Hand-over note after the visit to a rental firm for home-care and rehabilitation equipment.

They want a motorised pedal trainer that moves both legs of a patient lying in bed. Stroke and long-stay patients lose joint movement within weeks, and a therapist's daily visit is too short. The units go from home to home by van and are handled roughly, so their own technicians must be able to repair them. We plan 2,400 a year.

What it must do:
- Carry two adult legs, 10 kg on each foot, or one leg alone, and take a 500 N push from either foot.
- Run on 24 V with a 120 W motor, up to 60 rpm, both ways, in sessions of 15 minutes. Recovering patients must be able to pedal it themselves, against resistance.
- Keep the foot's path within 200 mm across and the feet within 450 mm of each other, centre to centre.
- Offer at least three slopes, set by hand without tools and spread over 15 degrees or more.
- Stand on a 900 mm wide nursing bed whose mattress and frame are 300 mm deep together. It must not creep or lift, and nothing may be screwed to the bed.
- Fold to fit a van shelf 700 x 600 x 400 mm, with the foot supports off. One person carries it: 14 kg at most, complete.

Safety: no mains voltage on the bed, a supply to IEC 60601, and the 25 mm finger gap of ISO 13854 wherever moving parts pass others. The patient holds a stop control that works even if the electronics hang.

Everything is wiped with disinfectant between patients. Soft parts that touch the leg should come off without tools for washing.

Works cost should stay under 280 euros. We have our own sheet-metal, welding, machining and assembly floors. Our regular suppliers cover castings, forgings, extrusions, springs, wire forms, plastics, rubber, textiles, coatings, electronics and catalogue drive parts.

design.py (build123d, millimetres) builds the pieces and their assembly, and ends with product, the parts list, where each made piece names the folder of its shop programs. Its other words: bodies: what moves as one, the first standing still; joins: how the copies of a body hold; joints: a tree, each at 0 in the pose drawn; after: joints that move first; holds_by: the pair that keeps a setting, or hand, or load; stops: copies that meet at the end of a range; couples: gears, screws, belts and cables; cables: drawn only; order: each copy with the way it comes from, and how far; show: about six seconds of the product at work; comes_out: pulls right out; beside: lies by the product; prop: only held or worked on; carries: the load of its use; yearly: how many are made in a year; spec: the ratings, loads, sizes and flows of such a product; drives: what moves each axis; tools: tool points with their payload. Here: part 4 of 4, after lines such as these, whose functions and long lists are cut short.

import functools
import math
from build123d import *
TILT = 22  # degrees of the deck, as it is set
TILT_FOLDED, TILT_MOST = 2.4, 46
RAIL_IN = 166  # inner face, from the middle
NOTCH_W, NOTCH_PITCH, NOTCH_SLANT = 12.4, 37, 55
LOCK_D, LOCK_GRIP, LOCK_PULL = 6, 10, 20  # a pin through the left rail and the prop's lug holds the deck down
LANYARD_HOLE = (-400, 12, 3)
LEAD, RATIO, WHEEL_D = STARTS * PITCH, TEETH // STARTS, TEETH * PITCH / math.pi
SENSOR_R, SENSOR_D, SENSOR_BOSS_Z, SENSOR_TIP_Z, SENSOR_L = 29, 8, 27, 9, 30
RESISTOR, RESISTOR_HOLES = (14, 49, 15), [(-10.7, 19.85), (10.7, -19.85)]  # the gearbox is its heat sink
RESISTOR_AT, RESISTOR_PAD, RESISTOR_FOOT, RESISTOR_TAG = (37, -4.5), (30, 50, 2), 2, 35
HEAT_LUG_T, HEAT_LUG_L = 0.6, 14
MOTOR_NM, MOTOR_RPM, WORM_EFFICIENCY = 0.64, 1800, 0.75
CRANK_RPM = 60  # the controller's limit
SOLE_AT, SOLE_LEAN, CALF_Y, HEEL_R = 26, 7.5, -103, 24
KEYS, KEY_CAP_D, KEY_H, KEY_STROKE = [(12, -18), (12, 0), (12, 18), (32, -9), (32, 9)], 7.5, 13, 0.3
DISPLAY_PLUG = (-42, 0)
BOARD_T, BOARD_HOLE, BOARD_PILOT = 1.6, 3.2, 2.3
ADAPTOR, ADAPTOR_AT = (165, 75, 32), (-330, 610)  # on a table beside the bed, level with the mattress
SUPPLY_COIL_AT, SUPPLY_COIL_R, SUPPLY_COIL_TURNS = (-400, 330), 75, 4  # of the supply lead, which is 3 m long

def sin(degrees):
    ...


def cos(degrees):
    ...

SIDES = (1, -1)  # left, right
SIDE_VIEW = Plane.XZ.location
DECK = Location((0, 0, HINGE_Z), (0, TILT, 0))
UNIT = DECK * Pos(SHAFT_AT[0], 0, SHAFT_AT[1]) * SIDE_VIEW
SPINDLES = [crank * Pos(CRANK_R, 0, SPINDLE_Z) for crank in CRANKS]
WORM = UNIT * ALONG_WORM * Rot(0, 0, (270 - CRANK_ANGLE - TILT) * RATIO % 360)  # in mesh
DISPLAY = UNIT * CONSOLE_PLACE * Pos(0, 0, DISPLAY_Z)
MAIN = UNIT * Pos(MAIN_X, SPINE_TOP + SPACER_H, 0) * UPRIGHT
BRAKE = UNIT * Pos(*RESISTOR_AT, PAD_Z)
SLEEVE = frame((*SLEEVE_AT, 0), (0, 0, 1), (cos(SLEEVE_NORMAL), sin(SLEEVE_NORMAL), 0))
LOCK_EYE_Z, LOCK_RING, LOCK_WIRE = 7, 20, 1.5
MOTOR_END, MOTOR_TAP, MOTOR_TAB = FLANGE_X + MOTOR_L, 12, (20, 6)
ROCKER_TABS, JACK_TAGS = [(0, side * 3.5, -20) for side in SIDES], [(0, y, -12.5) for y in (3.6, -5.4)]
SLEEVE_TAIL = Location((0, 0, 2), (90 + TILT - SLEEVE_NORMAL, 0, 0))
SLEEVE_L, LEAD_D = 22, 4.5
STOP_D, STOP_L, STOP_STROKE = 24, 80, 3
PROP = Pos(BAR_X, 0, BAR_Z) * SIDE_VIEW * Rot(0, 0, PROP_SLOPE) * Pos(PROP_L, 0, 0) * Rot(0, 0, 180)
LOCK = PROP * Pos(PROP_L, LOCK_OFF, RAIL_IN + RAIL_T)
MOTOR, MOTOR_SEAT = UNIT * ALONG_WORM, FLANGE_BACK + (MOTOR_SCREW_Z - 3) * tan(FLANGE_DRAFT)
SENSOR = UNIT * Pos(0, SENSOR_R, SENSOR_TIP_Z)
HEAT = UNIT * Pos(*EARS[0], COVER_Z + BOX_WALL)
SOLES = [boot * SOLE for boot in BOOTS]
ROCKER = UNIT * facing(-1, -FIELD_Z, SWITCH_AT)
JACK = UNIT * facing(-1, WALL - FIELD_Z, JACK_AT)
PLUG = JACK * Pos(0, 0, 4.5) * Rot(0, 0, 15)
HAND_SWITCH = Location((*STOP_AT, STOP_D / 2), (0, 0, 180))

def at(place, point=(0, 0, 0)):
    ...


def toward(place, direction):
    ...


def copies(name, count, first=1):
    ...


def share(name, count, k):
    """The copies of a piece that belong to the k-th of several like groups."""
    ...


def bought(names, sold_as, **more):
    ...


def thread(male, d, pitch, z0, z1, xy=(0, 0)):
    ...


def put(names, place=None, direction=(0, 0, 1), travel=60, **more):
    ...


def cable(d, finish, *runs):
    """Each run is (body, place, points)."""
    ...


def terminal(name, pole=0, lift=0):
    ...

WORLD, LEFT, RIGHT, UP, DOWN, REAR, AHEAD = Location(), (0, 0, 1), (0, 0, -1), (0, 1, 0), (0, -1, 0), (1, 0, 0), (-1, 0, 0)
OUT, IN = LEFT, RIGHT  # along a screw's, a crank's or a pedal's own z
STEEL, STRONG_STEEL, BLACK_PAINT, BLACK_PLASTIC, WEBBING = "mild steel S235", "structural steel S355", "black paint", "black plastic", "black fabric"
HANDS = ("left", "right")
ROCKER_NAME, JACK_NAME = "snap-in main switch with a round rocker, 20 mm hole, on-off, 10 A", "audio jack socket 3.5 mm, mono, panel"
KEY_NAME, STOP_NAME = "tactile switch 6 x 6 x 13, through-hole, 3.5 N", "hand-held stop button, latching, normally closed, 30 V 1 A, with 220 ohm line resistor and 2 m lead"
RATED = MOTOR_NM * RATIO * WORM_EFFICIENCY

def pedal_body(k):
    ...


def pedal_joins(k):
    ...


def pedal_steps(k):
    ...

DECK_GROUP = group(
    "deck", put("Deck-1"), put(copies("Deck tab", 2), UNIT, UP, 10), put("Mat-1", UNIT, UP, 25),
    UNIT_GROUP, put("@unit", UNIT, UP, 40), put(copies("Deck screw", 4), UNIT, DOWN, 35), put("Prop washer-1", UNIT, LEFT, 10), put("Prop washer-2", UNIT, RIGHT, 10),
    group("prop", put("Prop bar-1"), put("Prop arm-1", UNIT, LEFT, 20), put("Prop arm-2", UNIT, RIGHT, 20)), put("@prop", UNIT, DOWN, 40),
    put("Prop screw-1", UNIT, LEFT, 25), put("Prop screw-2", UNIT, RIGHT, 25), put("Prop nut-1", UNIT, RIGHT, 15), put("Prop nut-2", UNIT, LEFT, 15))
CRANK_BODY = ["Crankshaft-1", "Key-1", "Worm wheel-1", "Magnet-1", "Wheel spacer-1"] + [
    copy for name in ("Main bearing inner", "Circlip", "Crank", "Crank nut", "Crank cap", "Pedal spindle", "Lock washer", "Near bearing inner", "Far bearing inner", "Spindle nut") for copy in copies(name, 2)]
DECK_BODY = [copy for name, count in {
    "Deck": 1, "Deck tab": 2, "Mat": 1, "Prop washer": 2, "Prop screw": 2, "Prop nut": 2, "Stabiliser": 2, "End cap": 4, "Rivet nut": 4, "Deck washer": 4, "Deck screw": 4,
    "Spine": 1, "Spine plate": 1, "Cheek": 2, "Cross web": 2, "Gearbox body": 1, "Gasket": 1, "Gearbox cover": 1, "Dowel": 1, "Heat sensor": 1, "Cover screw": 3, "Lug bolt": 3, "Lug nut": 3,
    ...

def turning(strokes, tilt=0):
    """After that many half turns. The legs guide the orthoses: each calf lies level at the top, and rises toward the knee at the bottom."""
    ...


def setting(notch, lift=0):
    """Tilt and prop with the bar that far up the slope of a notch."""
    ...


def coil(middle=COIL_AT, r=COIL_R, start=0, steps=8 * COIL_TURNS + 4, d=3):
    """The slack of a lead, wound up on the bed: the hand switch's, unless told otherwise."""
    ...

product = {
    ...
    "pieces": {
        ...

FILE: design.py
        **bought("Key switch", KEY_NAME, material="pa6", finish=BLACK_PLASTIC, grams=0.25), **bought("Key plunger", KEY_NAME, material="pom", finish="grey plastic", grams=0.13),
        **bought("Main switch", ROCKER_NAME, material="pa6", finish=BLACK_PLASTIC, grams=4.1), **bought("Main switch rocker", ROCKER_NAME, material="pc", finish=BLACK_PLASTIC, grams=1.6),
        **bought("Stop socket", JACK_NAME, material="pa6", finish=BLACK_PLASTIC, grams=1.2, threads=[thread(True, 6, 0.5, 0, 4.5)]),
        **bought("Stop socket nut", "panel nut M6 x 0.5, 8 across flats, nickel-plated brass", material="brass", finish="nickel", grams=0.4, threads=[thread(False, 6, 0.5, 0, 1.8)]),
        **bought("Stop plug", "angled jack plug 3.5 mm, mono, moulded on its lead", material="pvc", finish=BLACK_PLASTIC, grams=4),
        **bought("Hand switch", STOP_NAME, material="abs", finish="white plastic", grams=30), **bought("Hand switch button", STOP_NAME, material="abs", finish="red plastic", grams=3),
        **bought("Remote", "infrared remote control, six keys, 38 kHz, with its CR2025 cell", material="abs", finish="white plastic", grams=20),
        **bought("Cord sleeve", "ribbed strain relief sleeve, moulded on the supply lead", material="rubber", finish="black rubber", grams=3),
        **bought("Adaptor", "desktop power supply 100-240 V to 24 V, 10 A, 240 W, GaN, double insulated, IEC 60601, with 3 m lead", material="pc", finish=BLACK_PLASTIC, grams=690),
    },
    "bodies": {"ground": ["Left rail-1"], "deck": DECK_BODY, "prop": [*copies("Prop arm", 2), "Prop bar-1"], "lock pin": ["Lock pin-1", "Lock pin ring-1"], "crank": CRANK_BODY,
               "worm": ["Worm-1", "Tail bearing inner-1", "Head bearing inner-1", "Worm circlip-1", "Coupling-1", "Motor rotor-1"], **{f"{hand} pedal": pedal_body(k) for k, hand in enumerate(HANDS)},
               "rocker": ["Main switch rocker-1"], "stop button": ["Hand switch button-1"], **{f"key {n}": [f"Key plunger-{n}", f"Key cap-{n}"] for n in range(1, len(KEYS) + 1)}},
    "joins": [*[join for n, hand in enumerate(("Left", "Right"), 1) for join in ([f"{hand} rail-1", "Front tube-1", "weld"], [f"Rail sole-{n}", f"{hand} rail-1", "glue"])],
              *[[tab, "Deck-1", "weld"] for tab in copies("Deck tab", 2)], ["Mat-1", "Deck-1", "glue"],
              *[[arm, "Prop bar-1", "weld"] for arm in copies("Prop arm", 2)], *[[member, "Spine-1", "weld"] for member in copies("Cheek", 2) + copies("Stabiliser", 2)],
              *[[web, member, "weld"] for web in copies("Cross web", 2) for member in ("Spine-1", *copies("Cheek", 2))],
              *[["Spine plate-1", member, "weld"] for member in ("Spine-1", "Stabiliser-2")],
              *[[nut, f"Stabiliser-{k + 1}", "crimp"] for k in (0, 1) for nut in share("Rivet nut", 2, k)],
              ["Tail bearing outer-1", "Gearbox body-1", "press"], ["Dowel-1", "Gearbox body-1", "press"], ["Head bearing inner-1", "Worm-1", "press"], ["Magnet-1", "Worm wheel-1", "glue"],
              ["Shaft seal-1", "Gearbox cover-1", "press"], ["Shaft seal-2", "Gearbox body-1", "press"],
              ["Stop plug-1", "Stop socket-1", "press"],  # the socket's tip spring holds it
              ["Main switch-1", "Right panel-1", "snap"], ["LCD-1", "Display board-1", "solder"], ["Backlight-1", "Display board-1", "solder"],
              *[[switch, "Display board-1", "solder"] for switch in copies("Key switch", len(KEYS))],
              *[[cap, plunger, "press"] for cap, plunger in zip(copies("Key cap", len(KEYS)), copies("Key plunger", len(KEYS)))],
              ["Cord sleeve-1", "Left panel-1", "clamp"], *pedal_joins(0), *pedal_joins(1)],
    "joints": [
        # The deck works only in the four notches, with the lock pin in; the rest of its range is for folding the stand, with no legs strapped in.
        {"name": "tilt", "type": "hinge", "on": "ground", "moves": "deck", "at": at(DECK), "axis": [0, 1, 0], "range": [TILT_FOLDED - TILT, TILT_MOST - TILT],
         "after": {"lock pin": LOCK_PULL, "prop": 59}, "holds_by": ["Prop bar-1", "Left rail-1"]},
        {"name": "prop", "type": "hinge", "on": "deck", "moves": "prop", "at": at(PROP), "axis": [0, 1, 0], "range": [-118, 107],
         "after": {"lock pin": LOCK_PULL, "tilt": TILT_MOST - TILT}, "holds_by": ["Prop bar-1", "Left rail-1"]},
        {"name": "lock pin", "type": "slide", "on": "prop", "moves": "lock pin", "at": at(LOCK), "axis": [0, -1, 0], "range": [0, LOCK_PULL], "comes_out": True},
        {"name": "crank", "type": "hinge", "on": "deck", "moves": "crank", "at": at(UNIT), "axis": [0, -1, 0]},
        {"name": "worm", "type": "hinge", "on": "deck", "moves": "worm", "at": at(WORM), "axis": toward(WORM, OUT)},
        # Only the leg guides an orthosis; an empty one swings down until it lies on the stand.
        # At the bottom of its stroke a lying leg's calf rises 15 degrees or more, and the shell then passes the rear end cap by 33 mm in the lowest notch.
        *[{"name": f"{hand} pedal", "type": "hinge", "on": "crank", "moves": f"{hand} pedal", "at": at(axle), "axis": [0, -1, 0], "holds_by": "load"} for hand, axle in zip(HANDS, SPINDLES)],
        {"name": "main switch", "type": "hinge", "on": "deck", "moves": "rocker", "at": at(ROCKER), "axis": toward(ROCKER, (1, 0, 0)), "range": [-20, 0],
         "holds_by": ["Main switch rocker-1", "Main switch-1"]},
        {"name": "stop button", "type": "slide", "on": "ground", "moves": "stop button", "at": at(HAND_SWITCH), "axis": toward(HAND_SWITCH, AHEAD), "range": [0, STOP_STROKE],
         "holds_by": ["Hand switch button-1", "Hand switch-1"]},
        *[{"name": f"key {n}", "type": "slide", "on": "deck", "moves": f"key {n}", "at": at(DISPLAY, key), "axis": toward(DISPLAY, IN), "range": [0, KEY_STROKE],
           "holds_by": [f"Key plunger-{n}", f"Key switch-{n}"]} for n, key in enumerate(KEYS, 1)]],
    "stops": [{"joint": "tilt", "at": TILT_MOST - TILT, "between": ["Deck-1", "Left rail-1"]}],
    "couples": [{"follows": "worm", "drive": "crank", "ratio": -RATIO, "between": ["Worm-1", "Worm wheel-1"]}],
    "drives": [{"joint": "crank", "by": ["Motor stator-1", "Motor rotor-1"], "rated": round(RATED), "peak": round(2 * RATED), "speed": 6 * min(MOTOR_RPM / RATIO, CRANK_RPM), "brake": False}],
    "tools": [{"on": f"Orthosis shell-{n}", "at": at(sole, (0, 0, SOLE_AT)), "payload_kg": 10} for n, sole in enumerate(SOLES, 1)],
    "carries": [{"on": [f"Sole plate-{n}"], "newtons": 100} for n in (1, 2)],
    "beside": ["Remote-1", *copies("Bed strap", 2)],
    # Rails: 24 V, 10 A from the adaptor, through the main switch, a 10 A blade fuse and two blocking diodes in parallel; 5 V, 60 mA from the main board's regulator.
    # Motor: a bridge of four 60 V MOSFETs that rectifies synchronously, over a 5 milliohm shunt, on two 1.5 mm2 wires; 6.5 A running, and 13 A for a moment below a third of full speed.
    # That peak takes 222 W from the adaptor at 20 rpm; from there on the controller lowers the current, so that it never takes more than 230 W.
    # The dead-time timer drives all four gates, and each lower gate holds its upper one off. The shunt is read both ways, so that braking is regulated too.
    # A session lasts 15 minutes. A thermistor on the gearbox, on its own two-core lead, stops the drive at 70 C.
    # Brake resistor: when the legs drive the motor, a MOSFET switches it across the bridge from 26 V on, by two wires; fully on it takes 82 W.
    # At 60 rpm the legs return 42 W at the rated torque and 65 W at the peak; the controller slows the cranks if the mean passes 45 W.
    # Stop button: normally closed, by the jack socket and two wires. It drops the relay that feeds the bridge, and cuts off both upper gates without the controller.
    # The controller reads the loop, and finds a crushed lead by the button's line resistor; it closes the relay only once the capacitors are charged.
    # Hall sensor: 5 V, to an input of the main controller, on its own three-core lead.
    # Display board (LCD, its backlight, five keys, infrared receiver for the remote): 5 V and a serial line, on a four-core lead.
    # No two plugs on the main board are alike.
    "cables": [
        cable(LEAD_D, "black rubber", ("ground", Pos(*ADAPTOR_AT, 0), [(-ADAPTOR[0] / 2, 0, ADAPTOR[2] / 2), (-ADAPTOR[0] / 2 - 28, -6, 11)]),
              ("ground", WORLD, [(-470, 560, 5), (-482, 480, 3.5), (-480, 400, 2.75), *coil(SUPPLY_COIL_AT, SUPPLY_COIL_R, 180, 8 * SUPPLY_COIL_TURNS + 2, LEAD_D),
                                 (-330, 246, 20), (-258, 226, 32), (-192, 205, 60)]),
              ("deck", UNIT, [(50, -191, -172), (35, -192, -130), (0, -192, -102), (-80, -188, -95), (-125, -145, -92), (-155, -100, -76), (-172, -78, -48), (-188, -74, -22), (-193, -87, -5)]),
              ("deck", UNIT * SLEEVE * SLEEVE_TAIL, [(0, 0, SLEEVE_L + 4), (0, 0, 8)]), ("deck", UNIT * SLEEVE, [(0, 0, 0), (0, 0, -10)]),
              ("deck", UNIT, [(-150, -124, 18), (-110, -133, 35), (-60, -138, 36), (20, -132, 36), (45, -120, 34)]), ("deck", MAIN, [terminal("supply")])),
        *[cable(2.4, "red rubber", ("deck", MAIN, [terminal("switch", pole), terminal("switch", pole, 14)]),
                ("deck", UNIT, [(55, -108 + 2 * pole, 0), (40, -112 + 2 * pole, -34), (-60, -118 + 2 * pole, -35), (-125, -126 + 3 * pole, -30)]), ("deck", ROCKER, [tab]))
          for pole, tab in zip(SIDES, ROCKER_TABS[::-1])],
        *[cable(2.8, finish, ("deck", MAIN, [terminal("motor", pole), terminal("motor", pole, 20)]),
                ("deck", MOTOR, [(-48, 18 + 6 * pole, MOTOR_END + 18), (-26, 2 + 8 * pole, MOTOR_END + 20), (-MOTOR_TAB[0], 8 * pole, MOTOR_END + MOTOR_TAB[1])]))
          for pole, finish in zip(SIDES, ("red rubber", "black rubber"))],
        *[cable(1.4, "yellow rubber", ("deck", MAIN, [terminal("stop", pole / 2), terminal("stop", pole / 2, 8)]),
                ("deck", UNIT, [(40, -126 + pole, -40), (-60, -134 + pole, -40), (-100, -146 + pole, -38)]), ("deck", JACK, [tag])) for pole, tag in zip(SIDES, JACK_TAGS)],
        *[cable(1.8, "white rubber", ("deck", MAIN, [terminal("brake", pole / 2), terminal("brake", pole / 2, 18)]),
                ("deck", UNIT, [(100, -92, 41 + pole), (72, -58 + 2 * pole, 46 + pole), (58 + 2 * pole, -20 + 32 * pole, 44), (RESISTOR_AT[0] + 6, RESISTOR_AT[1] + (RESISTOR_TAG + 7) * pole, 36)]),
                ("deck", BRAKE, [(0, pole * RESISTOR_TAG, RESISTOR[2] / 2)])) for pole in SIDES],
        cable(2, "black rubber", ("deck", HEAT, [(-HEAT_LUG_L, 0, 1.5), (-HEAT_LUG_L - 6, 6, 4)]),
              ("deck", UNIT, [(34, 42, 18), (58, 22, -14), (68, -8, -36), (73, -45, -47), (76, -100, -37)]), ("deck", MAIN, [terminal("heat")])),
        cable(3, "grey rubber", ("deck", SENSOR, [(0, 0, SENSOR_L), (6, 2, SENSOR_L + 9)]),
              ("deck", UNIT, [(30, 36, 45), (66, 18, 18), (80, -2, -28), (88, -45, -47), (90, -100, -37)]), ("deck", MAIN, [terminal("sensor")])),
        cable(3.5, "grey rubber", ("deck", DISPLAY, [(*DISPLAY_PLUG, -BOARD_T - 6), (*DISPLAY_PLUG, -22)]),
              ("deck", UNIT, [(70, 22, -12), (115, 0, -30), (130, -45, -47), (132, -100, -37)]), ("deck", MAIN, [terminal("display")])),
        cable(3, "grey rubber", ("deck", PLUG, [(18, 0, 5.5), (40, 0, 8)]), ("deck", UNIT, [(-30, -185, -82), (40, -193, -85), (120, -193, -105), (150, -192, -168)]),
              ("ground", WORLD, [(-5, 195, 34), (30, 245, 4), (40, 330, 2), (22, 420, 2), *coil(), (-105, 435, 8), (-40, 408, 2), (8, 385, 2)]),
              ("ground", HAND_SWITCH, [(-38, -28, -8), (-22, -2, -3), (0, 0, 0)])),
        cable(1.2, "stainless steel", ("lock pin", LOCK, [(0, 0, LOCK_EYE_Z + LOCK_RING - LOCK_WIRE)]),
              ("ground", SIDE_VIEW * Pos(*LANYARD_HOLE[:2], RAIL_IN), [(-12, -9, 52), (22, -10, 48), (22, -8, 20), (0, 0, 8), (0, 0, -1)]))],
    "order": [put("Front tube-1"), put("Left rail-1", UNIT, LEFT, 30), put("Right rail-1", UNIT, RIGHT, 30), put(copies("Rail sole", 2), WORLD, (0, 0, -1), 10),
              DECK_GROUP, put("@deck", WORLD, (cos(NOTCH_SLANT), 0, sin(NOTCH_SLANT)), 60), put(copies("Hinge spacer", 2), WORLD, (1, 0, 0), 30),
              put("Hinge screw-1", UNIT, LEFT, 25), put("Hinge screw-2", UNIT, RIGHT, 25), *[{"put": [f"Hinge nut-{n}"], "path": [[0, 15 * side, 0], toward(DECK, (0, 0, -60))]} for n, side in enumerate(SIDES, 1)],
              put("Lock pin-1, Lock pin ring-1", LOCK, OUT, 25), *pedal_steps(0), *pedal_steps(1), put("Stop plug-1", UNIT, RIGHT, 20),
              put("Hand switch-1, Hand switch button-1", WORLD, (0, 0, 1), 30), put("Adaptor-1, Remote-1, Bed strap-1, Bed strap-2", WORLD, (0, 0, 1), 30)],
    "show": [{"move": {"key 2": KEY_STROKE}, "seconds": 0.1}, {"move": {"key 2": 0}, "seconds": 0.1}, *[{"move": turning(strokes), "seconds": 0.7, "steady": True} for strokes in (1, 2, 3, 4)],
             {"move": {"lock pin": LOCK_PULL}, "seconds": 0.3},
             *[{"move": {**setting(*stage), **turning(4, setting(*stage)["tilt"])}, "seconds": 0.2, "steady": True} for stage in ((1, 9), (1, 18), (0, 18), (0, 9), (0, 0))],
             {"move": {"lock pin": 0}, "seconds": 0.3}, *[{"move": turning(strokes, setting(0)["tilt"]), "seconds": 0.7, "steady": True} for strokes in (3, 2)]],
    "spec": {"grams": 10240, "volts": 24, "watts": 120,
             "loads": [{"on": f"Sole plate-{n}", "newtons": 500, "way": toward(sole, IN), "at": at(sole, (0, 0, SOLE_AT))} for n, sole in enumerate(SOLES, 1)]},
}
